We rent security robots to shopping centres, offices and plant rooms. We need a wheeled indoor patrol robot that drives its round alone, looks with a zoom camera and a thermal camera, and returns to its dock.

1. 200 a year, at 12,000 dollars each or less. All tooling together stays under 30,000 dollars.
2. The builder is a contract machine and sheet-metal shop with two fitters.
3. At most 640 mm long, 500 wide and 1,100 high. It turns on the spot inside an 800 mm circle. Two people load it into a van, so 65 kg at most.
4. It patrols at 1 m/s on hard floors, some freshly mopped. It takes 1:12 ramps and square 12 mm sills, holds on a ramp with its power off, and stops short of stairs.
5. Eight hours on a charge at an average of 100 W, from our fleet's pack: 24 V, 40 Ah, 10 kg, 116 wide, 120 high, 400 long. Its face plate has two M5 holes 154 apart, 73.5 above its underside. One person changes it.
6. Our docks have two sprung contacts, 80 apart and 90 above the floor, that reach 20 mm in over anything lower. Each presses with up to 20 N and they carry 10 A at 29 V.
7. The two cameras weigh up to 0.3 kg each and look from at least 850 high. They turn endlessly at 60 degrees a second, and tilt 90 degrees up and down at 40.
8. The public leans on it, twists its head and kicks it. A push of 20 percent of its weight at camera height must not tip it. A twisted head or a 200 N knock at bumper height must do no damage.
9. If it touches someone, it stops before anything hard reaches them. It has a stop button, and stays stopped until reset. A dead robot can be pushed away.
10. Whatever rolls on the floor is changed at the customer's with hand tools, covers on.

**Design reasoning**

**What the floor and the public ask**

The mass budget is frame 12, wheels 9, castors 2, battery 10, electronics 5, covers 6, mast 4 and head 5: 53 kg, or 520 N.

- Ramp: 520 × 0.083 = 43 N, or 1.8 Nm at each of two 170 mm wheels.
- Push at the cameras: 20 percent of 520 = 104 N, about 0.85 m up.
- Twist: a hand on the head must not break its gears.

**Turning in 800 mm and staying upright**

1. *Drive wheels in the middle, a castor in each corner.* With the axle 180 mm behind the middle, the front corners would sweep a 982 mm circle. About the middle, the 566 × 456 bumper sweeps 664. One castor at each end would be cheaper, but the tipping line would then lie 130 mm from the centre. Corner castors put it at 150.

2. *Heavy things low.* The battery lies between the wheels, 61.5 mm off the floor. The base plate is 4 mm steel. The two decks above are 6 mm aluminium: in steel of that thickness they would add about 11 kg, which would use up the rest of the 65.

**Keeping the driven wheels on the floor**

3. *Sprung wheels.* With six wheels fixed to the frame, a 12 mm sill under the front castors would lift the drive wheels over 6 mm. Each hub motor therefore sits in a carriage on two 16 mm rods, with 16 mm of travel down and 20 up. Four springs of 2.9 N/mm, squeezed 19 mm, give 55 N each. With 75 N of hub motors, the drive wheels press with 295 N, over half the weight.

4. *Sill.* The front castors carry (520 − 295)/2 = 113 N. A 75 mm castor needs 1.08 times its load to climb 12 mm, so 121 N, or 5.1 Nm a wheel. The motors are rated at 15 Nm, and dry grip at 0.5 gives 147 N. The drive wheels themselves then need a grip of tan 31° = 0.6 on the sill's edge, or a run-up.

5. *Braking.* The rear castors lift at 113 × 0.392/(53 × 0.23) = 3.6 m/s². The driver brakes at 2.2, which a 1:12 descent raises to 3.0. Spring-applied brakes of 5 Nm a wheel hold the ramp without power. A key switch frees them for pushing. Without a pack they would stay shut, so a 24 V, 1 Ah battery with the hand charger's plug is kept with the key. In the charging socket, with the main switch off, it gives the two brakes their 1 A for about an hour. A flat pack would drain it, so that is taken out first.

**Seeing round itself, and touching softly**

6. *A scanner in a slot.* On the deck, the mast would shade the scanner. It hangs upside down in a slot between the lower cover and the band, where only four 16 mm posts and a cable duct stand in its view.

7. *Stairs.* Four drop sensors, two at each end, look at the floor 840 mm ahead of the castors. On a wet level floor, grip of 0.25 on 295 of the 520 N gives 1.4 m/s², so 1 m/s takes 0.36 m plus reaction time. Down a wet 1:12 ramp only 0.58 m/s² is left, and 1 m/s would take 0.87 m, more than the sensors see. So ramps are marked in the robot's map, and it goes down them at 0.7 m/s at most: 0.42 m plus reaction time.

8. *Foam edge on a steel rail.* The foam stands 7.7 mm ahead of the charging socket, the hardest thing to protect, and 8 outside the skirt's sides. It switches within 3 mm, so 3 mm at the sides would be used up before the robot even reacts. At 0.1 m/s on a wet floor, a 20 ms reaction would add 2 and braking 3.6: 8.6 in all. At 0.06 m/s, even down a wet ramp, the stop takes 3 + 1.2 + 3.1 = 7.3. So anything that the scanner sees in the robot's path within 1.2 m holds it to 0.06 m/s, and its wheels to 0.03 when it turns on the spot, as the foam's corners lie almost twice as far out. The cable duct hides a strip behind the robot from the scanner, 0.25 m wide at 1.2 m, so the robot never backs faster than 0.06 m/s. Grip and reaction are guesses, though, and at 57 kg the stop would take 8.0. The creep must be lowered to 0.05 m/s, and to 0.025 at the wheels when it turns on the spot: 3 + 1 + 2.6 = 6.6.

**Cameras at 852 mm without a tall, heavy top**

9. *A fixed mast.* A lifting column would add cost and weight high up for a height that nobody asks to change. The cameras look from just above the 850 mm asked: with a mast 100 mm longer, 82 N at their height would tip the robot instead of 92. The mast is a 115 mm square aluminium tube with a 3 mm wall. The push makes 58 Nm at its foot, under 2 MPa before the screw holes. Its size comes from the 85 × 100 mm shelf inside its top, with encoder, slip ring and board.

10. *Worm drives.* A belt drive would need a brake on each axis. A single-start worm at 3.8 degrees holds by itself, as tan 3.8° = 0.066 lies under a greased friction of about 0.1. Pan and tilt use the same type of stepper, worm, 50-tooth wheel and mount, which serves the price.
   - The stepper gives 0.17 × 50 × 0.38 = 3.2 Nm at standstill.
   - Pan: a 5 kg head at 0.1 m radius, brought to 60 degrees a second in 0.2 s, asks 0.26 Nm plus seal drag.
   - Tilt: 2 kg of pods, even 30 mm out of balance, ask 0.6 Nm.
   - Pan bearings: the push acts 80.5 mm above the lower one, and their centres are 10.75 apart. That puts 780 N on the upper one, against over 4 kN static.

11. *A clutch in each wheel.* A tolerance ring slips at 4.5 Nm, or 47 N on a pod. The encoders read the shafts, so the aim isn't lost. The bronze wheel is throated, so it meets the worm along a line: √(239 × 81,000/(π × 7 × 6.86)) = 360 MPa on one tooth at slip, where a plain helical wheel would touch at a point.

**Covers within the tooling budget**

12. *Vacuum-formed ABS, 3 mm, in three pieces.* One injection mould for a cover 530 mm long would use up the tooling money. Forming needs three simple moulds, and asks for draft, generous radii and routed openings. Small covers are printed in nylon, with no tool.

**Power and cables**

13. The stop button acts through a safety relay. It cuts the head's supply, brakes the wheels, then drops their contactor after 1.2 s. Only a separate reset button ends a stop. Eight leads climb the duct through a rubber comb. The head's leads pass the slip ring and the hollow pan and tilt shafts.

**Making**

- Plates: laser-cut and tapped. Brackets, tray and battery cover: cut and bent.
- Bumper rails: bent flat bar, welded to the base plate and coated with it.
- Carriages, mounts, cap, neck, housing and pods: milled aluminium, with paired bores cut in one set-up.
- Shafts, hubs and worms: turned. Worm wheels: turned, then hobbed radially.
- Bought: hub motors, castors, guide rods, bushings, bearings, steppers, sensors, computer and safety relay.

**Assembly and service**

1. Base plate with rails, battery guide, posts and guide rods; then castor seats, tray and battery cover.
2. Carriages, springs and guide blocks; wheels clamped in from below.
3. Power deck, foam edges, the wired lower cover, castors.
4. Upper deck with mast, boards and scanner; then top cover and collar.
5. Head, built on the bench and held by four screws; battery and hatch last.

A wheel drops out after two clamp screws, with the plug of its lead, and a castor after four. The battery slides out behind the hatch.

**Check against the brief**

1. Price and tooling: not costed; quotes are needed before release. Formed covers, shared worm drives and stock hub motors serve them.
2. Builder: not shown. The head and power deck are built on the bench; the two fitters' hours for 200 a year have to be worked out.
3. Size: met, 566 × 456 × 891, and 918 high at the worst tilt. Turning circle: met, 664. Mass: about 57 kg of the 65, to be weighed, as the plates, castor seats, rails, tray, cover and guide rods drawn come to 16 kg, not 12. The sums on 53 kg must then be redone.
4. Speed: met, 1.3 m/s at 150 rpm. Ramp: met, 5 Nm of brake against 1.8, and 74 N of wet grip against 43. Sill: missed from a standstill, where the drive wheels need a grip of 0.6 on its edge and have 0.5 dry. The robot must back off and take it at a run, at a speed to be worked out and tested, also in the wet, where even the front castors need 121 N and the tyres give 74. Stairs: met, on the level at 1 m/s and down a wet 1:12 ramp at 0.7.
5. Running time: 960 Wh less 10 percent at 100 W gives 8.6 h, met until the pack has lost 7 percent of its capacity; the buyer must say when packs are retired. Pack: fits at 400 mm, two screws behind a four-screw hatch, but with only 0.2 mm to spare in length. Its tolerance must be asked, and the keeper moved to suit.
6. Dock: met at the contacts, 80 apart, 90 high and 11 mm behind the foam's face, where the dock reaches 20. But anything in the scanner's plane within 300 mm bars backing, so that field must be muted for a dock or wall over 250 mm high.
7. Cameras: endless pan, and tilt stops just beyond 90 degrees: met. Height: 852, but 2 mm may not cover the castors' tolerance and wear, so the mast must be lengthened by these. Stepper torque at full speed: to be tested.
8. Tipping: missed. 520 × 0.15/0.852 = 92 N against 104, and less when the castors trail inward; the far castors lift at about 40 N. Ballast wouldn't cure it, as the push grows with the weight. Castors 190 mm out would, but on a robot over 500 mm wide. Omni wheels don't swing and fit there within the present width, so they must replace the castors: 520 × 0.19/0.852 = 116 N. Their mounts have to be worked out, and the sway on the springs and the climb over sills tested. The model below has neither these wheels nor the added sensors that the next point asks for, and mustn't be released before they are in. Twisted head: to be tested; the clutch protects the gears, but not the tilt stops, whose pins and M3 screws have to be worked out. Knock: met, 4.3 Nm on the rail's 30 mm³ at an open corner makes 144 MPa, of the steel's 235.
9. Touch: missed for whatever the scanner misses, as that is hit faster than at the creep when the robot drives forward. Not shown for what it sees: at 0.06 m/s the stop takes 7.3 to 8.0 mm of the foam's 7.7 down a wet ramp. The creep of 0.05 isn't in the model yet, and its stop must be measured. Added sensors must stop the robot short of whatever lies above the scanner's plane, or below it and higher than a 12 mm sill, as the foam, 34 to 57 mm off the floor, can miss it. They must still let the robot onto ramps and, at the creep, into its dock; their kind and places have to be worked out, and their reach tested. Stop and reset: met, though the stop button is low, on the deck at 455 mm. Pushing: met on the 10 percent left in the pack, and without a pack on the small battery in the charging socket.
10. Wheels and castors: met, from below, with the robot raised 140 mm on blocks.

design.py (build123d, millimetres) builds the pieces and their assembly, and ends with product, the parts list, where each made piece names the folder of its shop programs. Its other words: bodies: what moves as one, the first standing still; joins: how the copies of a body hold; joints: a tree, each at 0 in the pose drawn; stops: copies that meet at the end of a range; couples: gears, screws, belts and cables; rolls: how it runs on the floor; springs: their two ends; cables: drawn only; order: each copy with the way it comes from, and how far; show: about six seconds of the product at work; along: threaded on before the wire is fixed; yearly: how many are made in a year; spec: the ratings, loads, sizes and flows of such a product; drives: what moves each axis; tools: tool points with their payload. Part 1 of 4:

FILE: design.py
"""Indoor security patrol robot: differential drive, lidar slot, fixed mast and a twin-pod pan-tilt head."""
import math
from functools import cache

from build123d import *


# ---------------------------------------------------------------- Shells
WIDTH, LENGTH, CORNER, WALL = 438, 530, 62, 3
SKIRT_Z, BEVEL_Z, LOWER_TOP = 58, 200, 228
BAND_Z, SEAM_Z, SEAM_GAP, DECK_Z = 274, 332, 1.5, 455
BAND_H = SEAM_Z - SEAM_GAP - BAND_Z
# Side walls as rows of inset from the plan, height and edge radius
LOWER_SIDE = [(-1, SKIRT_Z, 0), (2.5, BEVEL_Z, 8), (30, LOWER_TOP, 8)]
BAND_SIDE = [(0, 0, 0), (3, BAND_H, 8)]
TOP_SIDE = [(0, SEAM_Z, 0), (1, 372, 8), (27, 404, 4), (37, DECK_Z, 8)]
LOWER_OPENING = (300, 410, 20)
LINER, LINER_T = (336, 450, 14), 2
LAMP_X, LAMP_Z, LAMP_W, LAMP_R, LAMP_STRAIGHT, LAMP_SWEEP = 172, 139.5, 13, 22, 33, 85
LAMP_BOARD_Y, LAMP_SCREW_X, LAMP_SCREW_PITCH = -247, 154, 28
CHARGE_PLATE, CHARGE_Z, SOCKET_Z, PLATE_PROUD = (80, 62, 8), 150, 156, 5
GRILLE, GRILLE_Z, SOUND_SLOT = (78, 22), 104, (58, 12)
LED_D, LED_HOLE, LED_Z = 3, 3.1, 189
HATCH_OPENING, HATCH_TOP, HATCH, HATCH_Z, HATCH_SCREWS = 176, 186, (208, 134, 10), 126, (96, 45)
HATCH_KEY = 8  # its screws stand so far above its middle, so that it goes on one way only
CONTACT_X, CONTACT_V = 40, -36
SWITCH_X, SWITCH_Y, SWITCH_Z, SWITCH_WINDOW = 150, 251, 133, 40  # main switch and brake release stand on the chassis, behind two windows
SONAR_X, SONAR_Z = 135, 180  # at the rear, above the switches, so that the shell lifts off
FRONT_SONAR, FRONT_SONAR_AT, FRONT_SONAR_HOLES, SONAR_PORT_D = (40, 16, 12), (40, -212), 15, 10  # under the band
PANEL_HOLE, PANEL_THREAD, PANEL_KEY = 22.3, 22, (3.2, 24.1)  # IEC 60947-5-1 panel hole, and its keyway
DEPTH_X, DEPTH_Z, DEPTH_WINDOW, DEPTH_HOLE = 95, 306, (98, 27, 8), (86, 17, 6)
SCREEN_Z, SCREEN_Y, SCREEN_LEAN, SCREEN, SCREEN_FACE = 386, -252.9, 15, (246, 62, 4), (280, 89, 8)
SCOOP_FLANK, BOSS_FLANK = 20, 40
LCD, SCREEN_FRAME, SCREEN_FOAM, SCREEN_SCREWS = (258, 72, 8), (274, 82, 10), 3, (133.5, 24)
BUTTON_X, BUTTON_Y = 137, -120
RESET_AT = (110, 352)  # in the rear wall
ANTENNA, ANTENNA_Y, ANTENNA_Z = (110, 25, 3), 40, 428  # inside both side walls
MIC_Y, MIC_PITCH, MIC_COUNT, MIC_D = -217, 30, 6, 2
VENT, VENT_Z, VENT_PITCH, VENT_COUNT = (22, 6), 428, 16, 11
COLLAR_H, COLLAR_FOOT, COLLAR_TOP = 30, (108, 112, 22), (80, 94, 6)  # half width, half length, bulge of the ends
BUMPER_Z, BUMPER_INSET = 34, 1
BUMPER_FACE, BUMPER_FACE_Z = (456, 566, 78), 44  # 7 ahead of the charging socket, 8 outside the skirt's sides
BUMPER_RAIL, BUMPER_LIP, BUMPER_SEAM = (3, 20), (2.5, 6), 1  # the flat bar behind the foam, and the lip that hooks over it

# ---------------------------------------------------------------- Chassis
PLATE, DECK_T, BASE_Z, BASE_INSET = 4, 6, 36, 8  # steel plates below, aluminium plates above
BASE_TOP = BASE_Z + PLATE
TOP_PLATE_TOP = LOWER_TOP - WALL
TOP_PLATE_Z = TOP_PLATE_TOP - DECK_T
PLATFORM_Z = BAND_Z + WALL
PLATFORM_TOP = PLATFORM_Z + DECK_T
TOP_PLATE, PLATFORM = (372, 462, 30), (400, 490, 45)
WHEEL_D, WHEEL_W, WHEEL_X, WHEEL_SLOT = 170, 44, 175, (52, 178, 8)
AXLE_D, AXLE_FLAT, AXLE_Z = 16, 7, WHEEL_D / 2
GUIDE_X, GUIDE_Y, GUIDE_D, GUIDE_HOLE, GUIDE_SEAT, ROD_THREAD = 128, 45, 16, 16.03, 8, 24
BLOCK, BLOCK_SCREW_Y = (38, 130, 12), 22
AXLE_WAY, FOOT_SPINE = (56, 54, 7), 12  # the way by which axle, clamp and the bend of the motor's lead drop out: its reach inboard of the rods, its width and corner
ROD_Z = BASE_TOP + BLOCK[2] - GUIDE_SEAT
ROD_L = TOP_PLATE_Z - BLOCK[2] + GUIDE_SEAT - ROD_Z
CARRIAGE_Z, CARRIAGE_FLOOR, CLAMP, CLAMP_SCREW_Y, CLAMP_GAP = (-14, 26), 3, (30, 48, 8), 17, 0.5
BUSH_D, BUSH_L = 28, 70  # LM16LUU linear ball bushing
RING_D, RING_T, SLEEVE_D, SLEEVE_FLANGE = 27, 3, 29, 3
BUMP, DROOP = 20, 16
SPRING_D, SPRING_WIRE, SPRING_COILS, SPRING_FREE = 37, 3.5, 14, 112  # 2.9 N/mm and 55 N each: the drive wheels carry 56% of the weight
BUSH_Z, SPRING_Z = AXLE_Z + CARRIAGE_Z[0] + CARRIAGE_FLOOR, AXLE_Z + CARRIAGE_Z[1]
SPRING_TOP = TOP_PLATE_Z - BLOCK[2] - SLEEVE_FLANGE
SLEEVE_L = TOP_PLATE_Z - BLOCK[2] - (BUSH_Z + BUSH_L + BUMP + RING_T)
CASTER_H, CASTER_D, CASTER_TRAIL, CASTER_HOLES, CASTER_WELL = 97, 75, 20, 24, 61
CASTER_X, CASTER_Y = WIDTH / 2 - BASE_INSET - CASTER_WELL, LENGTH / 2 - BASE_INSET - CASTER_WELL  # as far into the corners as they can swivel
SEAT, SEAT_X, SEAT_Y, SEAT_POSTS, SEAT_TOP = 126, 130, 175, 54, CASTER_H + PLATE
SWITCH_SCREW_Y = (212, 231)
FRAME_POST_AT = (10, -48)  # on the seat
SKIRT_STOP, SEAT_EARS, RAIL_W = 4, (-48, -22, -2), 14  # inset of the edges that back the lower shell's skirt
SEAT_POST_D, POST_D, POST_THREAD = 14, 16, 15
BATTERY, BATTERY_Y, BATTERY_Z = (116, 400, 120), 10, 61.5
BATTERY_REAR = BATTERY_Y + BATTERY[1] / 2
EAR_X, EAR_Z, ANGLE_HOLES_Y = 77, 135, (179, 192)
KEEPER_GAP, KEEPER_SPIGOT = 0.2, (10, 5)
KEEPER_Y = BATTERY_Y - BATTERY[1] / 2 - KEEPER_GAP - POST_D / 2
TRAY_T, TRAY_SCREW_X, TRAY_SCREW_PITCH = 1.5, 14, 170
COVER_T, COVER_GAP, COVER_FOOT, COVER_ARCH = 1.5, 1.5, 88, (210, 12, 4)
RAMP, RAMP_FLOOR, RAMP_SILL, RAMP_MOUTH = (137, 38, 30), 4, 55, 134
RAMP_Y = BATTERY_REAR + 1 + RAMP[1] / 2
# Each drop sensor hangs under the band, above the lidar's plane, and sees the floor 840 ahead of its caster and 64 outside the tyres.
# On a wet floor (friction 0.25) the stop takes 410 from the patrol's 1 m/s, and 710 from the motors' full speed
DROP_X, DROP_Y, DROP_H, DROP_AIM, DROP_SPLAY = 160, 195, -15, 72, 7
DROP, DROP_HOLES, DROP_WINDOW, DROP_WINDOW_AT = (14, 16, 24), (4, 20), (23, 34, 3), (2, -11)
DROP_FEET = (18, 8)
LIDAR_Y, LIDAR, LIDAR_HOLES = -112, 72, 26
LIDAR_WAY, LIDAR_PLATE, LIDAR_FEET, LIDAR_PORT = (LIDAR + 2, LIDAR + 2, 9), (104, 84, 6), (45, 30), 20
DUCT_Y, DUCT_D, DUCT_BORE, DUCT_FLAT, COMB_R, COMB_T, COMB_Z = 175, 40, 34, 19, 11, 6, 245
RISERS = {"driver": 3, "battery": 4, "feed": 6, "shell": 4, "dock": 6, "safety": 4, "charger": 5, "minus": 4}  # the leads round the duct, from +x on, and their diameters
CLIP_H, MOTOR_CLIP, MAST_CLIP_Z = 8, (92, -25), (400, 570)
LOOM_Z, LOOM_CLIP_X, LOOM_CLIP_Y, BEVEL_CLIP = 185, (-70, 70), (-150, 0, 150), (-20, 213)
BOARD_T, MAIN_BOARD, MAIN_BOARD_AT, MAIN_BOARD_HOLES, STANDOFF_L = 1.6, (100, 80), (78, 183), (45, 35), 12
# Bought boxes: centre, size, and the half spacing of the screws in their foot
BOX_FOOT = 2.5
DRIVER = ((0, 20), (130, 96, 31), (71, 36))
RELAY = ((-100, -140), (60, 80, 23), (20, 46))
CONTACTOR = ((92, 112), (44, 40, 58), (14, 26))
FUSE = ((95, 200), (50, 24, 24), (31, 0))
FUSE_BLOCK = ((0, 218), (60, 24, 24), (36, 0))
HARNESS = ((-100, 200), (70, 24, 22), (41, 0))
COMPUTER = ((-142, 42), (110, 140, 45), (40, 76))
ROUTER = ((150, 40), (72, 100, 26), (26, 56))
FAN_AT, FAN, FAN_HOLES = (88, -150), (60, 10.8), 25
DEPTH_BACK, DEPTH_HOLES = -233, 22.5

# ---------------------------------------------------------------- Mast
MAST_Y, MAST, MAST_R, MAST_WALL = 38, 115, 10, 3
FOOT, FOOT_T, FOOT_SPIGOT, FOOT_HOLES, FOOT_BORE = 170, 10, 30, 70, 50
FOOT_SCREW_Z, FOOT_SCREW_PITCH, MAST_PORT_Z, MAST_PORT_D = 17, 60, 350, 25
MAST_PLAY, DOWEL_PRESS, DOWEL_SLIP, DOWEL_SLOT = 0.3, 5.97, 6.03, (7, 6.1)
MAST_NECK, MAST_BORE = 114, 110  # both ends are milled to size, clear of the tube's tolerance
PROP_X, PROP_Z = 25, 640  # two nuts in the rear wall, for the screws on which the raised top shell rests
MAST_Z = PLATFORM_TOP + FOOT_T
BRACKET_T, DECK_SCREW_R, DECK_SCREW_PITCH, BRACKET_SCREW_Z, BRACKET_SCREW_PITCH = 3, 80, 70, 428, 50
CAP, CAP_R, CAP_Z, CAP_TOP = 128, 14, 708, 767
CAP_SKIRT, CAP_ROOF, CAP_ROOM, CAP_SCREW_PITCH, NUT_BAR = 15, 10, (100, 106, 6.5), 56, (6, 80, 12)
MAST_TOP, CAP_SCREW_Z = CAP_Z + CAP_SKIRT, CAP_Z + CAP_SKIRT / 2
CAP_SEAT = (MAST_NECK + MAST_PLAY, MAST_NECK + MAST_PLAY, MAST_R - 0.5)

# ---------------------------------------------------------------- Head
NECK_H, NECK_FLANGE, NECK_FLANGE_T, NECK_FOOT, NECK_TOP, NECK_R, NECK_FILLET, NECK_BOLTS = 31, (124, 100, 8), 5, 88, 76, 16, 4, (55, 34)
HOUSING, HOUSING_R, HOUSING_BEVEL = (116, 124, 81), 14, 12
HOUSING_Z = CAP_TOP + NECK_H + 1
TILT_Z = HOUSING_Z + 53
LID_H, LID_LAND, LID_SLOPE, LID_SEAT = 11, 2, 30, 2.5
POD_X, POD_W, POD_TOP, POD_SIDE, POD_KEEL, POD_BACK, POD_FRONT, POD_EDGE = 96, 68, 35, -32, -39.5, -52, 46, 3
BEZEL_T, POD_RECESS, POD_RECESS_Z, INLAY_L = 10, (80, 16, 1.5), 2, 38
# Inside the head
SPIGOT_D, SPIGOT_H = 60, 3
PAN_BEARING, PAN_SEAL = (30, 47, 9), (45, 55, 4)  # 6906 bearings, DIN 3760 seal
PAN_CLIP, TILT_CLIP, HUB_CLIP = (49.5, 1.85, 1.75), (19, 1.3, 1.2), (24.9, 1.3, 1.2)  # DIN 472 and 471: groove, its width, ring's thickness
SEAT_PRESS, SEAT_BOND = 0.01, 0.02  # M7 seats; play for retaining compound
TILT_BEARING, TILT_SEAL = (20, 32, 7), (25, 32, 4)  # 6804 bearings, DIN 3760 seal
WORM_BEARING = (5, 16, 5)  # 625 bearing
SHAFT_D, SHAFT_BORE, SHAFT_FLAT, PAN_FLANGE_T, PAN_SCREW_R, PAN_SHAFT_END = 20, 12, 9, 8, 19, -53
HOUSING_FLOOR, HOUSING_ROOM, LID_ROOM = 5, (94, 102, 10.5), (74, 82, 10.5)
MODULE, TEETH, GEAR_W, HUB_D, HUB_L, CENTRES, BACKLASH = 0.8, 50, 8, 30, 12, 26, 0.08
CLUTCH_D, CLUTCH_BORE, CLUTCH_END = 26, 28, -7  # seats of the tolerance ring between hub and wheel
LEAD_ANGLE = 3.8
GEAR_R = MODULE * TEETH / 2 / math.cos(math.radians(LEAD_ANGLE))
LEAD = round(2 * math.pi * GEAR_R / TEETH, 3)
PRESSURE_ANGLE, GEAR_D, GEAR_RIM_W, GEAR_BOSS_D, WORM_R = 20, 43, 7, 34, CENTRES - GEAR_R
THROAT_R, HOB_R = WORM_R - MODULE, WORM_R + 1.25 * MODULE  # the wheel's tips and roots, both about the worm's axis
WORM_D, WORM_ROOT, WORM_L, WORM_NECK, WORM_HUB, WORM_SET_Z, WORM_GROOVE = 13.5, 9.9, 14, 9, (11, 21), 16, 0.6
MOTOR, MOTOR_L, MOTOR_FACE, MOTOR_HOLES, MOTOR_PILOT, MOTOR_SHAFT = 42, 23, 26, 15.5, 22, (5, 20)  # NEMA 17
MOUNT_FLANGE, MOUNT_BASE, MOUNT_POST, MOUNT_HALF, MOUNT_WAIST, MOUNT_TAIL, MOUNT_HOLES = 4, 11, (-26, -19), 10, 4.8, -49, (-32, -43)
MOUNT_FOOT, MOUNT_WAIST_H = MOTOR / 2 + 1, 12  # the motor hangs clear of the face that its mount is screwed to, even at 42.3 across
MOUNT_DOWEL, MOUNT_DOWEL_PRESS, MOUNT_DOWEL_SLIP, MOUNT_DOWEL_GUIDE = (3, 10), 2.97, 3.03, 3.2
TAIL_DOWEL, EAR_DOWEL, FLANGE_DOWEL, MOUNT_EAR, MOUNT_BAY = (0, -37.5), (7.5, 9), (0, 21), 11, 7  # the ear's dowel passes beside the worm's neck
PAN_DOWELS, TILT_DOWELS = (EAR_DOWEL, TAIL_DOWEL), (FLANGE_DOWEL, TAIL_DOWEL)  # one on each side of the mesh
PAN_DRIVE_SLIDE = 2  # the pan drive passes the wheel's rim this far out, and slides into the throat
PAN_WORM_Z, TILT_GEAR_X = CAP_TOP - CAP_ROOF - MOUNT_FOOT, 15
END_PLATE, END_BODY, END_SCREW_R, STOP_ANGLE, STOP_PIN_HOLE = (54, 4), (38, 14), 22.5, 104, 3.97
ENCODER_D, ENCODER_FEET, ENCODER_GAP, ENCODER_T = 36, 32, 3.5, 8
SHELF_T, SHELF_DROP, SLIP_RING_HOLES, SHELF_PORT, SHELF_PORT_D = 4, 45, 17.5, (-5, -30), 10
SLIP_STUB = SHELF_T + 10
SHELF_TOP = CAP_TOP - CAP_ROOF - SHELF_DROP
AXIS_BOARD, AXIS_BOARD_X, AXIS_BOARD_HOLES, SPACER_L = (32, 76), -29, (12, 34), 6
POD_WALL, POD_INNER_WALL, POD_FLOOR, POD_BACK_WALL, POD_ROOM_R = 3, 6, -28, 4, 12
POD_GAP = POD_X - POD_W / 2 - HOUSING[0] / 2
POD_HUB, POD_HUB_Y, POD_BORE, POD_SET_X, POD_WASHER_T = 13, 16, SHAFT_D + 0.02, -25, 1
TILT_SHAFT_END = POD_X - POD_W / 2 + POD_HUB
WINDOW_D, WINDOW_T, APERTURE, GASKET_T, WINDOW_SEAT = 36, 2, 30, 1.5, 4.6
SLED_T, SLED_W, SLED_SCREWS, CAMERA, CAMERA_FOOT, CAMERA_HOLES_Y = 1.5, 46, (18, 13), (42, 32), 21, (2, 26)
CAMERA_X = (POD_HUB - POD_WALL) / 2  # each camera stands upright in the middle of the room beside its pod's hub

# ---------------------------------------------------------------- Screws
PITCH = {2.5: 0.45, 3: 0.5, 4: 0.7, 5: 0.8, 6: 1, 8: 1.25}
CLEAR = {2.5: 2.9, 3: 3.4, 4: 4.5, 5: 5.5, 6: 6.6, 8: 9}
CAP_HEAD = {2.5: 4.5, 3: 5.5, 4: 7, 5: 8.5, 6: 10}
BUTTON_HEAD = {3: 5.7, 4: 7.6, 5: 9.5, 6: 10.5, 8: 14}
PILOT_D, INSERT_D, STANDOFF_D, RIVET_NUT_D, CLINCH_D = 2.3, 5, 4.2, 6, {4: 5.4, 5: 6.4, 6: 8.7}

X, Y, Z = Vector(1, 0, 0), Vector(0, 1, 0), Vector(0, 0, 1)
UP, DOWN = (Align.CENTER, Align.CENTER, Align.MIN), (Align.CENTER, Align.CENTER, Align.MAX)
CUT = Mode.SUBTRACT


def two(x, y, at=(0, 0)):
    return [(at[0] - x, at[1] + y), (at[0] + x, at[1] + y)]


def four(x, y, at=(0, 0)):
    return list(dict.fromkeys(two(x, -y, at) + two(x, y, at)))


def polar(r, *angles):
    return [(r * math.cos(math.radians(a)), r * math.sin(math.radians(a))) for a in angles]


def feet(box):
    return four(*box[2], box[0])


# ---------------------------------------------------------------- Hole patterns
CASTERS = four(CASTER_X, CASTER_Y)
SEAT_XY = four(SEAT_X, SEAT_Y)
SEAT_POST_UV = four(SEAT_POSTS, SEAT_POSTS)[:3]  # the caster swings under the fourth corner
SEAT_POST_XY = [p for u, v in SEAT_POST_UV for p in four(SEAT_X + u, SEAT_Y + v)]
FRAME_POST_XY = four(SEAT_X + FRAME_POST_AT[0], SEAT_Y + FRAME_POST_AT[1])
SWITCH_SCREW_XY = [p for y in SWITCH_SCREW_Y for p in two(SWITCH_X, y)]
SLOT_POST_XY = two(128, -80) + two(128, 160)
BLOCK_SCREW_XY = four(GUIDE_X, BLOCK_SCREW_Y)
GUIDES = [(s * GUIDE_X, y) for s in (-1, 1) for y in (-GUIDE_Y, GUIDE_Y)]
BASE_SCREW_XY = SEAT_POST_XY + GUIDES + [(0, KEEPER_Y)]
RAIL_SCREW = (SEAT_X + SEAT_POSTS, SEAT_Y - SEAT_POSTS)
TOP_SCREW_XY = FRAME_POST_XY + BLOCK_SCREW_XY
TRAY_SCREW_XY = [p for k in (-1, 0, 1) for p in two(TRAY_SCREW_X, BATTERY_Y + k * TRAY_SCREW_PITCH)]
RAMP_SCREW_XY = two(TRAY_SCREW_X, RAMP_Y)
ANGLE_SCREW_XY = [p for y in ANGLE_HOLES_Y for p in two(EAR_X, y)]
COVER_SCREW_XY = two(EAR_X, -ANGLE_HOLES_Y[0])
DROPS = [Pos(x, y) * Rot(0, 0, 180 * (y < 0) - math.copysign(DROP_SPLAY, x * y)) for x, y in four(DROP_X, DROP_Y)]  # each looks along its y
DROP_WINDOWS = [at * Pos(*DROP_WINDOW_AT) for at in DROPS]
DROP_HEEL = Pos(DROP[0] / 2, DROP_WINDOW_AT[1], BRACKET_T) * Rot(180, 0, 0)  # the bracket's leg hangs down through the window
DROP_FOOT_XY = [tuple((at * DROP_HEEL * Pos(DROP_FEET[0], y)).position)[:2] for at in DROPS for y in (-DROP_FEET[1], DROP_FEET[1])]
DROP_EYE = Pos(0, 0, DROP_H) * Rot(DROP_AIM - 180, 0, 0)
FRONT_SONAR_XY = two(*FRONT_SONAR_AT)
SONAR_SCREW_XY = [p for c in FRONT_SONAR_XY for p in two(FRONT_SONAR_HOLES, 0, c)]
HATCH_SCREW_UV = four(*HATCH_SCREWS, (0, HATCH_KEY))
LINER_SCREW_XY = [(x, y) for y in (-218, 218) for x in (-98, 0, 98)] + four(160, 70)
LIDAR_FOOT_XY = four(*LIDAR_FEET, (0, LIDAR_Y))
STANDOFF_XY = [p for c in two(*MAIN_BOARD_AT) for p in four(*MAIN_BOARD_HOLES[::-1], c)]
POWER_SCREW_XY = feet(DRIVER) + feet(CONTACTOR) + feet(FUSE) + feet(FUSE_BLOCK) + feet(HARNESS)
BAND_SCREW_XY = four(135, 228) + two(185, -50)
FOOT_BOLT_XY, DOWEL_XY = four(FOOT_HOLES, FOOT_HOLES, (0, MAST_Y)), two(FOOT_HOLES, MAST_Y)
FAN_SCREW_XY = four(FAN_HOLES, FAN_HOLES, FAN_AT)
DEPTH_FOOT_XY = two(DEPTH_HOLES, DEPTH_BACK + 20, (DEPTH_X, 0))
EQUIPMENT_SCREW_XY = feet(COMPUTER) + feet(ROUTER) + feet(RELAY) + DEPTH_FOOT_XY
COLLAR_SCREW_XY = two(DECK_SCREW_PITCH / 2, DECK_SCREW_R)
DECK_SCREW_XY = two(DECK_SCREW_PITCH / 2, -DECK_SCREW_R) + four(DECK_SCREW_R, DECK_SCREW_PITCH / 2)
LID_SCREW_XY = four(49, 53) + four(26, 56)
PAN_SCREW_XY = polar(PAN_SCREW_R, 45, 135, 225, 315)
SHELF_POST_XY = [(-41, -45), (-41, 45), (6, -43)]
SLIP_RING_XY = polar(SLIP_RING_HOLES, 30, 150, 270)
AXIS_BOARD_XY = four(*AXIS_BOARD_HOLES, (AXIS_BOARD_X, 0))
BEZEL_SCREW_XZ = two(29.4, 30.4) + two(29.2, -26.6)
SLED_SCREW_XZ = four(*SLED_SCREWS)
RISER_TURN = {name: k * 360 / len(RISERS) for k, name in enumerate(RISERS)}

# Mid-lines of the bent pieces, in x and z
TRAY_HALF = [(30, TRAY_T / 2), (30, BATTERY_Z - BASE_TOP - TRAY_T / 2), (BATTERY[0] / 2 + 3, BATTERY_Z - BASE_TOP - TRAY_T / 2), (BATTERY[0] / 2 + 3, 45)]
TRAY_LINE = [(-x, z) for x, z in TRAY_HALF[::-1]] + TRAY_HALF
COVER_HALF = [(TRAY_HALF[-1][0], BATTERY_Z + BATTERY[2] + COVER_GAP + COVER_T / 2 - SEAT_TOP), (TRAY_HALF[-1][0], COVER_T / 2), (COVER_FOOT, COVER_T / 2)]
COVER_LINE = [(-x, z) for x, z in COVER_HALF[::-1]] + COVER_HALF


def angle_line(foot, leg, t):
    """An angle with its heel at the origin, its foot along +x and its leg along +z."""
    return [(foot, t / 2), (t / 2, t / 2), (t / 2, leg)]


BATTERY_ANGLE = dict(line=angle_line(39, 46, BRACKET_T), t=BRACKET_T, width=20)
DECK_BRACKET = dict(line=angle_line(32, 34, BRACKET_T), t=BRACKET_T, width=90)
DEPTH_BRACKET = dict(line=angle_line(28, 34, BOX_FOOT), t=BOX_FOOT, width=60)
DROP_BRACKET = dict(line=angle_line(26, 24, BRACKET_T), t=BRACKET_T, width=28)
SWITCH_BRACKET = dict(line=angle_line(47, 54, BOX_FOOT), t=BOX_FOOT, width=36)
SLED = dict(line=angle_line(52, 2 * CAMERA_FOOT + SLED_T, SLED_T), t=SLED_T, width=SLED_W)
TRAY = dict(line=TRAY_LINE, t=TRAY_T, width=BATTERY[1])
COVER = dict(line=COVER_LINE, t=COVER_T, width=BATTERY[1])


# ================================================================ Features
def facing(way, *points):
    """Places at these points, with z along way."""
    return [Plane(origin=p, z_dir=way).location for p in points]


def level(z, points, way=Z):
    return facing(way, *[(x, y, z) for x, y in points])


def each(frames, places):
    return [f * at for f in frames for at in places]


def drill(d, depth):
    Cylinder(d / 2, depth, align=DOWN, mode=CUT)


def tap(d, depth):
    """A blind thread, with the tap drill three pitches deeper."""
    drill(d, depth)
    drill(d - PITCH[d], depth + 3 * PITCH[d])


def countersink(d, depth):
    """For an ISO 10642 head."""
    drill(CLEAR[d], depth)
    Cone(CLEAR[d] / 2, 1.12 * d, 1.12 * d - CLEAR[d] / 2, align=DOWN, mode=CUT)


def holes(d, points):
    """Round holes in the open sketch."""
    with Locations(points):
        Circle(d / 2, mode=CUT)


def slab(w, l, r, z0, z1, at=(0, 0), mode=Mode.ADD, plane=Plane.XY):
    with BuildSketch(plane.offset(z0)) as plan:
        with Locations(at):
            RectangleRounded(w, l, r) if r else Rectangle(w, l)
    extrude(plan.sketch, amount=z1 - z0, dir=plane.z_dir, mode=mode)


def disc(d, z0, z1, at=(0, 0), mode=Mode.ADD):
    with Locations((*at, z0)):
        Cylinder(d / 2, z1 - z0, align=UP, mode=mode)


def turn(profile, mode=Mode.ADD):
    """Revolves rows of diameter, z and, where the edge is broken, its chamfer."""
    with BuildSketch(Plane.XZ) as section:
        Polygon(*[(row[0] / 2, row[1]) for row in profile], align=None)
        for d, z, size in (row for row in profile if len(row) == 3):
            chamfer(section.vertices().sort_by_distance((d / 2, z, 0))[0], size)
    revolve(section.sketch, Axis.Z, mode=mode)


def edges_at(part, z):
    return part.edges().filter_by(lambda e: abs(e.bounding_box().min.Z - z) + abs(e.bounding_box().max.Z - z) < 0.01)


def fold(line, t, width):
    """Sheet of thickness t along a mid-line with square bends, of inside radius t, and with rounded corners."""
    points = [Vector(*p) for p in line]
    ways = [(b - a).normalized() for a, b in zip(points, points[1:])]
    normals = [Vector(-w.Y, w.X) * (t / 2) for w in ways]
    shifts = [normals[0], *(a + b for a, b in zip(normals, normals[1:])), normals[-1]]
    with BuildSketch(Plane.XZ) as section:
        Polygon(*[p - s for p, s in zip(points, shifts)], *[p + s for p, s in zip(points, shifts)][::-1], align=None)
        for p, s, a, b in zip(points[1:], shifts[1:], ways, ways[1:]):
            inward = s * a.cross(b).Z
            fillet(section.vertices().sort_by_distance(p + inward)[0], t)
            fillet(section.vertices().sort_by_distance(p - inward)[0], 2 * t)
    sheet = extrude(section.sketch, amount=width / 2, both=True)
    ends = [Vector(p.X, y, p.Y) for p in (points[0], points[-1]) for y in (-width / 2, width / 2)]
    fillet([sheet.edges().sort_by(lambda e: (e.center() - p).length)[0] for p in ends], 3)


def moved_in(rows, wall):
    """The rows of a shell's side, moved inward by wall."""
    lines = []
    for (a, z0, _), (b, z1, _) in zip(rows, rows[1:]):
        way = Vector(b - a, z1 - z0).normalized()
        lines.append((Vector(a + wall * way.Y, z0 - wall * way.X), way))
    start, way = lines[0]
    out = [(start.X + (rows[0][1] - start.Y) * way.X / way.Y, rows[0][1], 0)]
    for (p, u), (q, v), row in zip(lines, lines[1:], rows[1:]):
        corner = p + u * ((q - p).cross(v).Z / u.cross(v).Z)
        out.append((corner.X, corner.Y, row[2] + math.copysign(wall, u.cross(v).Z)))
    return out


def hull(side, wall=0):
    """The solid that a shell's outer face, or a face wall further in, encloses."""
    rows = moved_in([*side, (CORNER, side[-1][1], 0)], wall)
    with BuildPart() as body:
        for (a, z0, _), (b, z1, _) in zip(rows, rows[1:]):
            with BuildSketch(Plane.XY.offset(z0)):
                RectangleRounded(WIDTH - 2 * a, LENGTH - 2 * a, CORNER - a)
            extrude(amount=z1 - z0, taper=math.degrees(math.atan2(b - a, z1 - z0)))
        for _, z, r in rows[1:]:
            fillet(edges_at(body, z), r)
    return body.part


def wall_plane(side, way, across, z):
    """The outer face of a shell's first wall, on the side that way points to."""
    (a, z0, _), (b, z1, _) = side[:2]
    slope = (b - a) / (z1 - z0)
    reach = (WIDTH if way.X else LENGTH) / 2 - a - slope * (z - z0)
    return Plane(origin=way * reach + (Y if way.X else X) * across + Z * z, x_dir=Z.cross(way), z_dir=way + Z * slope)


def lower_wall(way, across, z):
    return wall_plane(LOWER_SIDE, way, across, z)


def band_wall(way, across, z):
    return wall_plane([(BAND_SIDE[1][0], BAND_Z, 0), (0, BAND_Z + BAND_H, 0)], way, across, z)


def square_to(plane):
    """The same place, with z level: the way a router comes at a drafted wall."""
    return Plane(origin=plane.origin, x_dir=plane.x_dir, z_dir=(plane.z_dir.X, plane.z_dir.Y, 0))


SCREEN_PLANE = Plane(origin=(0, SCREEN_Y, SCREEN_Z), x_dir=X, z_dir=-Y + Z * math.tan(math.radians(SCREEN_LEAN)))
SONAR_PLANES = [lower_wall(Y, x, SONAR_Z) for x in (-SONAR_X, SONAR_X)]
RESET_PLANE = wall_plane(TOP_SIDE, Y, *RESET_AT)
HATCH_PLANE = lower_wall(Y, 0, HATCH_Z)
HATCH_SCREW_AT = [HATCH_PLANE.location * Pos(u, v) for u, v in HATCH_SCREW_UV]
UPSIDE_DOWN = Pos(0, 0, BAND_Z + BAND_H) * Rot(0, 180, 0)  # the band is formed floor up
QUARTERS = [Rot(0, 0, a) for a in (0, 90, 180, 270)]


# ================================================================ Shells and covers
def lamp_outline(side, grow=0):
    """The bracket-shaped lamp, in x and z."""
    centre, r0, r1 = LAMP_X - LAMP_R, LAMP_R - LAMP_W / 2 - grow, LAMP_R + LAMP_W / 2 + grow
    with BuildSketch() as outline:
        with BuildLine():
            for end in (1, -1):
                inner, outer = ([(side * (centre + x), LAMP_Z + end * (LAMP_STRAIGHT / 2 + z)) for x, z in polar(r, 0, LAMP_SWEEP / 2, LAMP_SWEEP + grow * 3)] for r in (r0, r1))
                ThreePointArc(*inner)
                ThreePointArc(*outer)
                Line(inner[2], outer[2])
            for r in (r0, r1):
                Line(*[(side * (centre + r), LAMP_Z + end * LAMP_STRAIGHT / 2) for end in (1, -1)])
        make_face()
        fillet(outline.vertices().sort_by(lambda v: side * v.X)[:4], 3.5 + grow)
    return outline.sketch


@cache
def make_lower_shell():
    with BuildPart() as shell:
        add(hull(LOWER_SIDE))
        add(hull(LOWER_SIDE, WALL), mode=CUT)
        slab(*LOWER_OPENING, BEVEL_Z, LOWER_TOP, mode=CUT)
        with Locations(level(LOWER_TOP, LINER_SCREW_XY)):
            drill(CLEAR[4], WALL)
        for side in (-1, 1):
            extrude(Plane.XZ.offset(LENGTH / 2 - 20) * lamp_outline(side), amount=30, dir=-Y, mode=CUT)
        with BuildSketch(square_to(lower_wall(-Y, 0, GRILLE_Z))):
            SlotOverall(*SOUND_SLOT)
        extrude(amount=6, both=True, mode=CUT)
        slab(HATCH_OPENING, 2 * (HATCH_TOP - SKIRT_Z), 8, -10, 5, mode=CUT, plane=square_to(lower_wall(Y, 0, SKIRT_Z)))
        round_holes = [(p, PANEL_HOLE) for p in SONAR_PLANES + [lower_wall(-Y, 0, SOCKET_Z)]]
        round_holes += [(lower_wall(Y, x, SWITCH_Z), SWITCH_WINDOW) for x in (-SWITCH_X, SWITCH_X)]
        round_holes += [(lower_wall(-Y, 0, LED_Z), LED_HOLE)] + [(Plane(at), CLEAR[4]) for at in HATCH_SCREW_AT]
        for plane, d in round_holes:
            with Locations(square_to(plane).offset(2)):
                drill(d, 8)
    return shell.part


@cache
def make_band():
    """Formed and drawn floor up, so x runs the other way."""
    with BuildPart() as band:
        add(hull(BAND_SIDE))
        add(hull(BAND_SIDE, WALL), mode=CUT)
        with BuildSketch(Plane.XY.offset(BAND_H)):
            for d, points in ((POST_D + 1, SLOT_POST_XY), (DUCT_D + 7, [(0, DUCT_Y)]), (17, FOOT_BOLT_XY), (CLEAR[4], BAND_SCREW_XY + SONAR_SCREW_XY), (SONAR_PORT_D + 4, FRONT_SONAR_XY)):
                with Locations(points):
                    Circle(d / 2)
            with Locations([at * Pos(-DROP_WINDOW_AT[0], DROP_WINDOW_AT[1]) for at in DROPS]):
                RectangleRounded(*DROP_WINDOW)
            with Locations((0, LIDAR_Y)):
                RectangleRounded(*LIDAR_WAY)
            with Locations((-FAN_AT[0], FAN_AT[1])):
                with GridLocations(0, 11, 1, 5):
                    SlotOverall(44, 6)
        extrude(amount=-WALL, mode=CUT)
        slab(*DEPTH_HOLE, 0, 14, at=(-DEPTH_X, BAND_Z + BAND_H - DEPTH_Z), mode=CUT, plane=Plane.XZ.offset(LENGTH / 2 - 10))
    return band.part


def top_hull(side=TOP_SIDE, wall=0):
    """The top shell's body: the screen's face is scooped out of the shoulder below, and stands out as a boss above."""
    face, (w, h, r) = SCREEN_PLANE.offset(-wall), SCREEN_FACE
    scoop = w / 2 + wall * math.tan(math.radians(SCOOP_FLANK / 2))
    shrink = wall * math.tan(math.radians(BOSS_FLANK / 2))
    flare = 30 / math.tan(math.radians(SCOOP_FLANK))
    with BuildPart() as body:
        add(hull(side, wall))
        with BuildSketch(Plane(origin=face.origin, x_dir=X, z_dir=-face.y_dir)):
            Polygon((-scoop, 0), (scoop, 0), (scoop + flare, 30), (-scoop - flare, 30), align=None)
        extrude(amount=h, both=True, mode=CUT)
        with BuildSketch(face):
            with Locations((0, h / 4 - 8)):
                RectangleRounded(w - 2 - 2 * shrink, h / 2 + 16 - 2 * shrink, r - shrink)
        extrude(amount=-14, taper=BOSS_FLANK - 90)
    return body.part


@cache
def make_top_shell():
    with BuildPart() as shell:
        add(top_hull())
        add(top_hull(wall=WALL), mode=CUT)
        slab(*SCREEN, -2 * WALL, WALL, mode=CUT, plane=SCREEN_PLANE)
        with BuildSketch(Plane.XY.offset(DECK_Z)):
            with Locations((0, MAST_Y)):
                RectangleRounded(MAST + 2, MAST + 2, MAST_R + 1)
                with Locations(DECK_SCREW_XY + COLLAR_SCREW_XY):
                    Circle(CLEAR[4] / 2)
            with Locations(two(BUTTON_X, BUTTON_Y)):
                Circle(PANEL_HOLE / 2)
            with Locations((0, MIC_Y)):
                with GridLocations(MIC_PITCH, 0, MIC_COUNT, 1):
                    Circle(MIC_D / 2)
        extrude(amount=-WALL, mode=CUT)
        with BuildSketch(Plane.XZ.offset(20 - LENGTH / 2)):  # air outlet
            with Locations((0, VENT_Z)):
                with GridLocations(VENT_PITCH, 0, VENT_COUNT, 1):
                    SlotOverall(*VENT, rotation=90)
        extrude(amount=22, mode=CUT)
        with Locations(square_to(RESET_PLANE).offset(2)):
            drill(PANEL_HOLE, 8)
    return shell.part


@cache
def make_slot_liner():
    with BuildPart() as liner:
        with BuildSketch():
            RectangleRounded(*LINER)
            holes(CLEAR[4], LINER_SCREW_XY)
            holes(POST_D + 1, SLOT_POST_XY)
            holes(12, TOP_SCREW_XY)
            holes(DUCT_D + 7, [(0, DUCT_Y)])
        extrude(amount=LINER_T)
    return liner.part


def collar_body(wall, top):
    with BuildPart() as body:
        for z in (0, top):
            w, l, bulge = (a + (b - a) * z / COLLAR_H for a, b in zip(COLLAR_FOOT, COLLAR_TOP))
            w, l = w - 1.4 * wall, l - 1.4 * wall
            with BuildSketch(Plane.XY.offset(z)) as plan:
                with BuildLine():
                    for s in (1, -1):
                        ThreePointArc((s * w, s * l), (0, s * (l + bulge)), (-s * w, s * l))
                        Line((-s * w, s * l), (-s * w, -s * l))
                make_face()
                fillet(plan.vertices(), 8 - wall)
        loft(ruled=True)
        fillet(edges_at(body, top), 4 - wall)
    return body.part


@cache
def make_collar():
    with BuildPart() as collar:
        add(collar_body(0, COLLAR_H))
        add(collar_body(WALL, COLLAR_H - WALL), mode=CUT)
        slab(MAST + 7, MAST + 7, MAST_R + 3.5, COLLAR_H - 12, COLLAR_H - 1)
        for at in COLLAR_SCREW_XY:
            disc(14, 0, COLLAR_H - 1, at)
            disc(8.5, 4, COLLAR_H, at, CUT)
            disc(CLEAR[4], 0, 4, at, CUT)
        slab(MAST + 1, MAST + 1, MAST_R + 0.5, 0, COLLAR_H, mode=CUT)
    return collar.part


def lamp_lens(side):
    """The lens fills the window; its flange is bonded inside the shell and carries the lamp board."""
    behind = Plane.XZ.offset(-LAMP_BOARD_Y)
    bosses = [(side * LAMP_SCREW_X, LAMP_Z + v) for v in (-LAMP_SCREW_PITCH / 2, LAMP_SCREW_PITCH / 2)]
    with BuildPart() as lens:
        slab(40, 96, 6, 0, 30, at=(side * (LAMP_X - 8), LAMP_Z), plane=behind)
        add(hull(LOWER_SIDE, WALL), mode=Mode.INTERSECT)
        extrude(behind * lamp_outline(side, -0.3), amount=30, dir=-Y)
        add(hull(LOWER_SIDE), mode=Mode.INTERSECT)
        add(hull(LOWER_SIDE, WALL + 2.5), mode=CUT)
        with Locations([behind.location * Pos(*at) for at in bosses]):
            Cylinder(3.75, 13, align=UP)
            Cylinder(PILOT_D / 2, 10, align=UP, mode=CUT)
    return lens.part


@cache
def make_right_lens():
    return lamp_lens(1)


@cache
def make_left_lens():
    with BuildPart() as lens:
        add(mirror(make_right_lens(), Plane.YZ, mode=Mode.PRIVATE))
    return lens.part


@cache
def make_charge_plate():
    with BuildPart() as plate:
        slab(*CHARGE_PLATE, 0, PLATE_PROUD)
        fillet(edges_at(plate, PLATE_PROUD), 3)
        disc(PANEL_HOLE + 0.2, 0, PLATE_PROUD, (0, SOCKET_Z - CHARGE_Z), CUT)
    return plate.part


@cache
def make_grille():
    with BuildPart() as grille:
        with BuildSketch():
            SlotOverall(*GRILLE)
        extrude(amount=PLATE_PROUD)
        fillet(edges_at(grille, PLATE_PROUD), 3)
        with Locations((0, 0, PLATE_PROUD)):
            with GridLocations(4.5, 4, 12, 3):
                drill(2, PLATE_PROUD)
    return grille.part


@cache
def make_hatch():
    """Rear hatch over the battery, and insulating block of the docking contacts"""
    with BuildPart() as hatch:
        slab(*HATCH, 0, WALL)
        fillet(edges_at(hatch, WALL), 1.5)
        slab(HATCH_OPENING - 2, 118, 7, -6, 0)
        slab(HATCH_OPENING - 8, 112, 4, -6, 0, mode=CUT)
        for at in two(CONTACT_X, CONTACT_V):
            disc(30, -CONTACT_BOSS, 0, at)
            disc(CLEAR[6], -CONTACT_BOSS, WALL, at, CUT)
        with Locations(level(WALL, HATCH_SCREW_UV)):
            drill(CLEAR[4], WALL)
    return hatch.part


@cache
def make_hatch_block():
    """Bonded inside the shell; takes two M4 heat-set inserts"""
    with BuildPart() as block:
        slab(13, 2 * HATCH_SCREWS[1] + 16, 3, -11, 0)
        with Locations((0, -HATCH_SCREWS[1]), (0, HATCH_SCREWS[1])):
            drill(INSERT_D, 11)
    return block.part


@cache
def make_seam_tab():
    """Bonded inside the band; its tongue leads the top shell onto the seam"""
    with BuildPart() as tab:
        with BuildSketch(Plane.YZ):
            Polygon((-22, 0), (-22, -4), (9, -4), (9, -2.5), (4, -0.8), (0, -0.6), (0, 0), align=None)
        extrude(amount=20, both=True)
    return tab.part


@cache
def make_depth_window():
    with BuildPart() as window:
        slab(*DEPTH_WINDOW, 0, 1)
    return window.part


@cache
def make_screen_frame():
    """Bonded behind the screen's window"""
    w, h, depth = SCREEN_FRAME
    with BuildPart() as frame:
        slab(w, h, 6, -depth, 0)
        slab(LCD[0] + 1, LCD[1] + 1, 1, -depth, 0, mode=CUT)
        with Locations(four(*SCREEN_SCREWS)):
            drill(PILOT_D, depth)
    return frame.part


@cache
def make_screen_gasket():
    with BuildPart() as gasket:
        slab(*LCD[:2], 2, -SCREEN_FOAM, 0)
        slab(*SCREEN, -SCREEN_FOAM, 0, mode=CUT)
    return gasket.part


@cache
def make_screen_back():
    with BuildPart() as back:
        with BuildSketch():
            RectangleRounded(SCREEN_FRAME[0] + 4, 64, 4)
            holes(CLEAR[3], four(*SCREEN_SCREWS))
            RectangleRounded(120, 36, 6, mode=CUT)
        extrude(amount=2)
    return back.part


# ================================================================ Chassis
def inset_plan(inset):
    return WIDTH - 2 * inset, LENGTH - 2 * inset, CORNER - inset


@cache
def make_base_plate():
    """Its corners are cut away for the casters; the bumper rails run round them."""
    w, l, _ = inset_plan(BASE_INSET)
    inner = GUIDE_X - AXLE_WAY[0]
    with BuildPart() as plate:
        with BuildSketch():
            Rectangle(w, l)
            with Locations(four(w / 2 + CASTER_WELL, l / 2 + CASTER_WELL)):
                RectangleRounded(6 * CASTER_WELL, 6 * CASTER_WELL, CASTER_WELL, mode=CUT)
            with Locations(two(WHEEL_X, 0)):
                RectangleRounded(*WHEEL_SLOT, mode=CUT)
            with Locations(two((inner + WHEEL_X) / 2, 0)):
                RectangleRounded(WHEEL_X - inner, *AXLE_WAY[1:], mode=CUT)
            holes(CLEAR[6], BASE_SCREW_XY)
            holes(4, TRAY_SCREW_XY + RAMP_SCREW_XY)
        extrude(amount=PLATE)
    return plate.part


@cache
def make_bumper_rail():
    """Flat bar, bent to a U and welded round the base plate's rim: the bumper's foam is squeezed against it."""
    t, h = BUMPER_RAIL
    with BuildPart() as rail:
        slab(*inset_plan(BASE_INSET - t), 0, h)
        slab(*inset_plan(BASE_INSET), 0, h, mode=CUT)
        slab(WIDTH, LENGTH, 0, 0, h, at=(0, (LENGTH - BUMPER_SEAM) / 2), mode=CUT)
    return rail.part


@cache
def make_caster_seat():
    """One piece for all four corners: it is turned over for the other hand. Its two ears back the skirt at the robot's ends.
    Four clinch nuts take the caster's screws from below."""
    half, tip, (a, b, c) = SEAT / 2, LENGTH / 2 - SKIRT_STOP - SEAT_Y, SEAT_EARS
    with BuildPart() as seat:
        with BuildSketch() as plan:
            Polygon((-half, -half), (half, -half), (half, half), (c, half), (c, tip), (b, tip), (b, half), (a, half), (a, tip), (-half, tip), align=None)
            fillet(plan.vertices(), 5)
            holes(CLEAR[6], SEAT_POST_UV + [FRAME_POST_AT])
            holes(CLINCH_D[6], four(CASTER_HOLES, CASTER_HOLES, (CASTER_X - SEAT_X, CASTER_Y - SEAT_Y)))
            holes(4, [(EAR_X - SEAT_X, y - SEAT_Y) for y in ANGLE_HOLES_Y] + [(SWITCH_X - SEAT_X, y - SEAT_Y) for y in SWITCH_SCREW_Y])
        extrude(amount=PLATE)
    return seat.part


@cache
def make_switch_bracket():
    """Stands on a rear caster seat, and holds a switch in a keyed hole."""
    t, (key, reach) = SWITCH_BRACKET["t"], PANEL_KEY
    with BuildPart() as bracket:
        fold(**SWITCH_BRACKET)
        with Locations(level(t, [(SWITCH_Y - y, 0) for y in SWITCH_SCREW_Y])):
            drill(CLEAR[4], t)
        with BuildSketch(Plane.YZ) as hole:
            with Locations((0, SWITCH_Z - SEAT_TOP)):
                Circle(PANEL_HOLE / 2)
                Rectangle(key, reach - PANEL_HOLE / 2, align=(Align.CENTER, Align.MIN))
        extrude(hole.sketch, amount=t, mode=CUT)
    return bracket.part


@cache
def make_skirt_rail():
    """Spans from seat to seat outside a drive wheel, so that a kick can't press the skirt onto the tyre."""
    (x, y), edge = RAIL_SCREW, WIDTH / 2 - SKIRT_STOP
    half = [(edge, y + 9), (x - 9, y + 9), (x - 9, y - 9), (edge - RAIL_W, y - 9)]
    with BuildPart() as rail:
        with BuildSketch() as plan:
            Polygon(*half, *[(u, -v) for u, v in half[::-1]], align=None)
            fillet(plan.vertices(), 6)
            holes(CLEAR[6], [(x, y), (x, -y)])
        extrude(amount=PLATE)
    return rail.part


SEAT_POST, FRAME_POST, SLOT_POST = (SEAT_POST_D, CASTER_H - BASE_TOP), (POST_D, TOP_PLATE_Z - SEAT_TOP), (POST_D, PLATFORM_Z - TOP_PLATE_TOP)


def post_profile(d, length):
    return [(0, 0), (d, 0, 0.5), (d, length, 0.5), (0, length)]

def post(d, length):
    with BuildPart() as rod:
        turn(post_profile(d, length))
        with Locations(facing(-Z, (0, 0, 0)) + facing(Z, (0, 0, length))):
            tap(6, POST_THREAD)
    return rod.part


@cache
def make_seat_post():
    return post(*SEAT_POST)


@cache
def make_frame_post():
    return post(*FRAME_POST)


@cache
def make_slot_post():
    return post(*SLOT_POST)


KEEPER_L = TOP_PLATE_Z - BASE_TOP
KEEPER_TOP = KEEPER_L + KEEPER_SPIGOT[1]
KEEPER_PROFILE = [(0, 0), (POST_D, 0, 0.5), (POST_D, KEEPER_L), (KEEPER_SPIGOT[0], KEEPER_L), (KEEPER_SPIGOT[0], KEEPER_TOP, 1), (0, KEEPER_TOP)]


@cache
def make_battery_keeper():
    """Stands between base plate and top plate before the battery's nose, and takes its weight in a collision."""
    with BuildPart() as keeper:
        turn(KEEPER_PROFILE)
        with Locations(facing(-Z, (0, 0, 0))):
            tap(6, POST_THREAD)
    return keeper.part


@cache
def make_top_plate():
    with BuildPart() as plate:
        with BuildSketch():
            RectangleRounded(*TOP_PLATE)
            holes(CLEAR[6], TOP_SCREW_XY + SLOT_POST_XY)
            holes(4, LINER_SCREW_XY + POWER_SCREW_XY)
            holes(12, GUIDES)
            holes(KEEPER_SPIGOT[0] + 0.5, [(0, KEEPER_Y)])
            holes(DUCT_D + 0.4, [(0, DUCT_Y)])
            with Locations((0, DUCT_Y + DUCT_FLAT + 0.2)):
                Rectangle(DUCT_D / 2, 4, align=(Align.CENTER, Align.MIN))
        extrude(amount=DECK_T)
    return plate.part


@cache
def make_platform():
    with BuildPart() as plate:
        with BuildSketch():
            RectangleRounded(*PLATFORM)
            holes(CLEAR[6], SLOT_POST_XY)
            holes(CLEAR[8], FOOT_BOLT_XY)
            holes(DOWEL_PRESS, DOWEL_XY)
            holes(4, BAND_SCREW_XY + EQUIPMENT_SCREW_XY + FAN_SCREW_XY + DROP_FOOT_XY + LIDAR_FOOT_XY)
            holes(STANDOFF_D, STANDOFF_XY)
            holes(3, SONAR_SCREW_XY)
            holes(SONAR_PORT_D, FRONT_SONAR_XY)
            with Locations(DROP_WINDOWS):
                RectangleRounded(*DROP_WINDOW, mode=CUT)
            with Locations((0, LIDAR_Y)):
                RectangleRounded(*LIDAR_WAY, mode=CUT)
            holes(FAN[0] - 4, [FAN_AT])
            holes(DUCT_D + 0.4, [(0, DUCT_Y)])
        extrude(amount=DECK_T)
    return plate.part


@cache
def make_lidar_plate():
    """The lidar hangs from it into the slot, and lifts out with it."""
    with BuildPart() as plate:
        with BuildSketch():
            RectangleRounded(*LIDAR_PLATE)
            holes(CLEAR[4], four(*LIDAR_FEET))
            holes(CLEAR[3], four(LIDAR_HOLES, LIDAR_HOLES))
            holes(LIDAR_PORT, [(0, 0)])
        extrude(amount=BRACKET_T)
    return plate.part


DUCT_L = SLOT_POST[1]
DUCT_PROFILE = [(DUCT_BORE, -DECK_T - 1, 1), (DUCT_D, -DECK_T - 1, 0.5), (DUCT_D, 0), (DUCT_D + 5, 0), (DUCT_D + 5, DUCT_L), (DUCT_D, DUCT_L),
                (DUCT_D, DUCT_L + DECK_T + 1, 0.5), (DUCT_BORE, DUCT_L + DECK_T + 1, 1)]


@cache
def make_cable_duct():
    """Caught between the top plate and the platform, behind the lidar's field; a flat on its lower spigot keeps it from twisting the cables."""
    with BuildPart() as duct:
        turn(DUCT_PROFILE)
        slab(DUCT_D, 4, 0, -DECK_T - 1, 0, at=(0, DUCT_FLAT + 2), mode=CUT)
    return duct.part


@cache
def make_cable_comb():
    """Grips the cables in the duct, and shuts it against fingers and dust."""
    with BuildPart() as comb:
        with BuildSketch():
            Circle(DUCT_BORE / 2 + 0.5)
            for name, d in RISERS.items():
                with Locations(Rot(0, 0, RISER_TURN[name]) * Pos(COMB_R, 0)):
                    Circle(d / 2 - 0.1, mode=CUT)
                    Rectangle(COMB_R, 1.5, align=(Align.MIN, Align.CENTER), mode=CUT)
        extrude(amount=COMB_T)
    return comb.part


def turn_in(d, at, way=Z, size=0.5):
    """The lead-in chamfer of a bore whose mouth looks along way."""
    with Locations(facing(way, at)):
        Cone(d / 2, d / 2 + size, size, align=DOWN, mode=CUT)


def rod_seats():
    """Two blind seats, into which screws draw the guide rods."""
    for y in (-GUIDE_Y, GUIDE_Y):
        disc(GUIDE_HOLE, BLOCK[2] - GUIDE_SEAT, BLOCK[2], (0, y), CUT)
        disc(CLEAR[6], 0, BLOCK[2], (0, y), CUT)
        turn_in(GUIDE_HOLE, (0, y, BLOCK[2]))


@cache
def make_guide_block():
    """Its two rod screws draw the springs down and keep them captive, before the top plate goes on."""
    with BuildPart() as block:
        slab(*BLOCK[:2], 6, 0, BLOCK[2])
        rod_seats()
        with Locations((0, -BLOCK_SCREW_Y, BLOCK[2]), (0, BLOCK_SCREW_Y, BLOCK[2])):
            drill(6, BLOCK[2])
    return block.part


@cache
def make_guide_foot():
    """Open toward the wheel, which drops out of the robot with its axle and the end of its lead."""
    (reach, width, corner), outer, end = AXLE_WAY, BLOCK[0] / 2, BLOCK[1] / 2
    half = [(-reach - FOOT_SPINE, width / 2 + FOOT_SPINE), (-outer, end), (outer, end), (outer, width / 2), (-reach, width / 2)]
    with BuildPart() as foot:
        with BuildSketch() as plan:
            Polygon(*half[::-1], *[(x, -y) for x, y in half], align=None)
            fillet(plan.vertices(), corner)
        extrude(amount=BLOCK[2])
        rod_seats()
    return foot.part


@cache
def make_carriage():
    """The origin lies on the wheel's axle, which the clamp presses up into its seat."""
    (low, high), floor = CARRIAGE_Z, CLAMP_GAP - AXLE_FLAT
    with BuildPart() as carriage:
        slab(*BLOCK[:2], 6, low, high)
        slab(BLOCK[0], CLAMP[1] + 4, 0, low, floor, mode=CUT)
        with BuildSketch(Plane.YZ):
            with Locations((0, low / 2)):
                SlotCenterToCenter(-low, AXLE_D, rotation=90)
        extrude(amount=BLOCK[0], both=True, mode=CUT)
        for y in (-GUIDE_Y, GUIDE_Y):
            disc(BUSH_D + SEAT_BOND, low + CARRIAGE_FLOOR, high, (0, y), CUT)
            disc(GUIDE_D + 2, low, high, (0, y), CUT)
            turn_in(BUSH_D + SEAT_BOND, (0, y, high))
        with Locations(level(floor, [(0, -CLAMP_SCREW_Y), (0, CLAMP_SCREW_Y)], -Z)):
            tap(6, 15)
    return carriage.part


@cache
def make_axle_clamp():
    with BuildPart() as clamp:
        with BuildSketch():
            RectangleRounded(CLAMP[0], CLAMP[1] + 2, 4)
            holes(CLEAR[6], [(0, -CLAMP_SCREW_Y), (0, CLAMP_SCREW_Y)])
        extrude(amount=CLAMP[2])
    return clamp.part


SLEEVE_BORE = GUIDE_D + 0.5
SLEEVE_PROFILE = [(SLEEVE_BORE, -SLEEVE_L), (SLEEVE_D, -SLEEVE_L, 1), (SLEEVE_D, -SLEEVE_FLANGE), (BLOCK[0], -SLEEVE_FLANGE), (BLOCK[0], 0), (SLEEVE_BORE, 0)]


@cache
def make_stop_sleeve():
    """Upper seat and guide of the spring, and the end of the wheel's upward travel."""
    with BuildPart() as sleeve:
        turn(SLEEVE_PROFILE)
    return sleeve.part


@cache
def make_stop_ring():
    with BuildPart() as ring:
        disc(RING_D, 0, RING_T)
        disc(GUIDE_D - 0.3, 0, RING_T, mode=CUT)
    return ring.part


@cache
def make_spring():
    with BuildPart() as spring:
        disc(SPRING_D, 0, SPRING_TOP - SPRING_Z)
        disc(SPRING_D - 2 * SPRING_WIRE, 0, SPRING_TOP - SPRING_Z, mode=CUT)
    return spring.part


@cache
def make_battery_tray():
    with BuildPart() as tray:
        fold(**TRAY)
        with Locations(level(TRAY_T, [(x, y - BATTERY_Y) for x, y in TRAY_SCREW_XY])):
            drill(CLEAR[4], TRAY_T)
    return tray.part


@cache
def make_battery_cover():
    """Stands on the caster seats. It keeps the battery level all the way out, and the leads off it; the motors' leads swing in its arches."""
    length, rise, corner = COVER_ARCH
    seat_screws = four(SEAT_X - SEAT_POSTS, SEAT_Y - SEAT_POSTS)
    with BuildPart() as cover:
        fold(**COVER)
        slab(length, 2 * rise, corner, -COVER_FOOT, COVER_FOOT, at=(-BATTERY_Y, 0), mode=CUT, plane=Plane.YZ)
        for d, points in ((CLEAR[4], ANGLE_SCREW_XY + COVER_SCREW_XY), (12, seat_screws)):
            with Locations(level(COVER_T, [(x, y - BATTERY_Y) for x, y in points])):
                drill(d, COVER_T)
    return cover.part


@cache
def make_battery_guide():
    """Its two ramps lift the battery from the sill onto the tray, and its cheeks centre it."""
    (w, l, h), ledge, inside = RAMP, TRAY_HALF[0][0], BATTERY[0] / 2 + 2
    with BuildPart() as guide:
        slab(w, l, 0, 0, h)
        with BuildSketch(Plane.YZ) as slope:
            Polygon((-l / 2, BATTERY_Z - BASE_TOP), (l / 2, RAMP_SILL - BASE_TOP), (l / 2, h), (-l / 2, h), align=None)
        with BuildSketch() as funnel:
            Polygon(*two(inside, -l / 2), *two(RAMP_MOUTH / 2, l / 2)[::-1], align=None)
        add(extrude(slope.sketch, amount=w, both=True, mode=Mode.PRIVATE) & extrude(funnel.sketch, amount=h, mode=Mode.PRIVATE), mode=CUT)
        slab(2 * ledge, l, 0, RAMP_FLOOR, h, mode=CUT)
        for at in two((w / 2 + ledge) / 2, 0):
            slab(w / 2 - ledge - 2 * WALL, l - 2 * WALL, 3, 0, RAMP_SILL - BASE_TOP - WALL, at, CUT)
        with Locations(level(RAMP_FLOOR, two(TRAY_SCREW_X, 0))):
            drill(CLEAR[4], RAMP_FLOOR)
    return guide.part
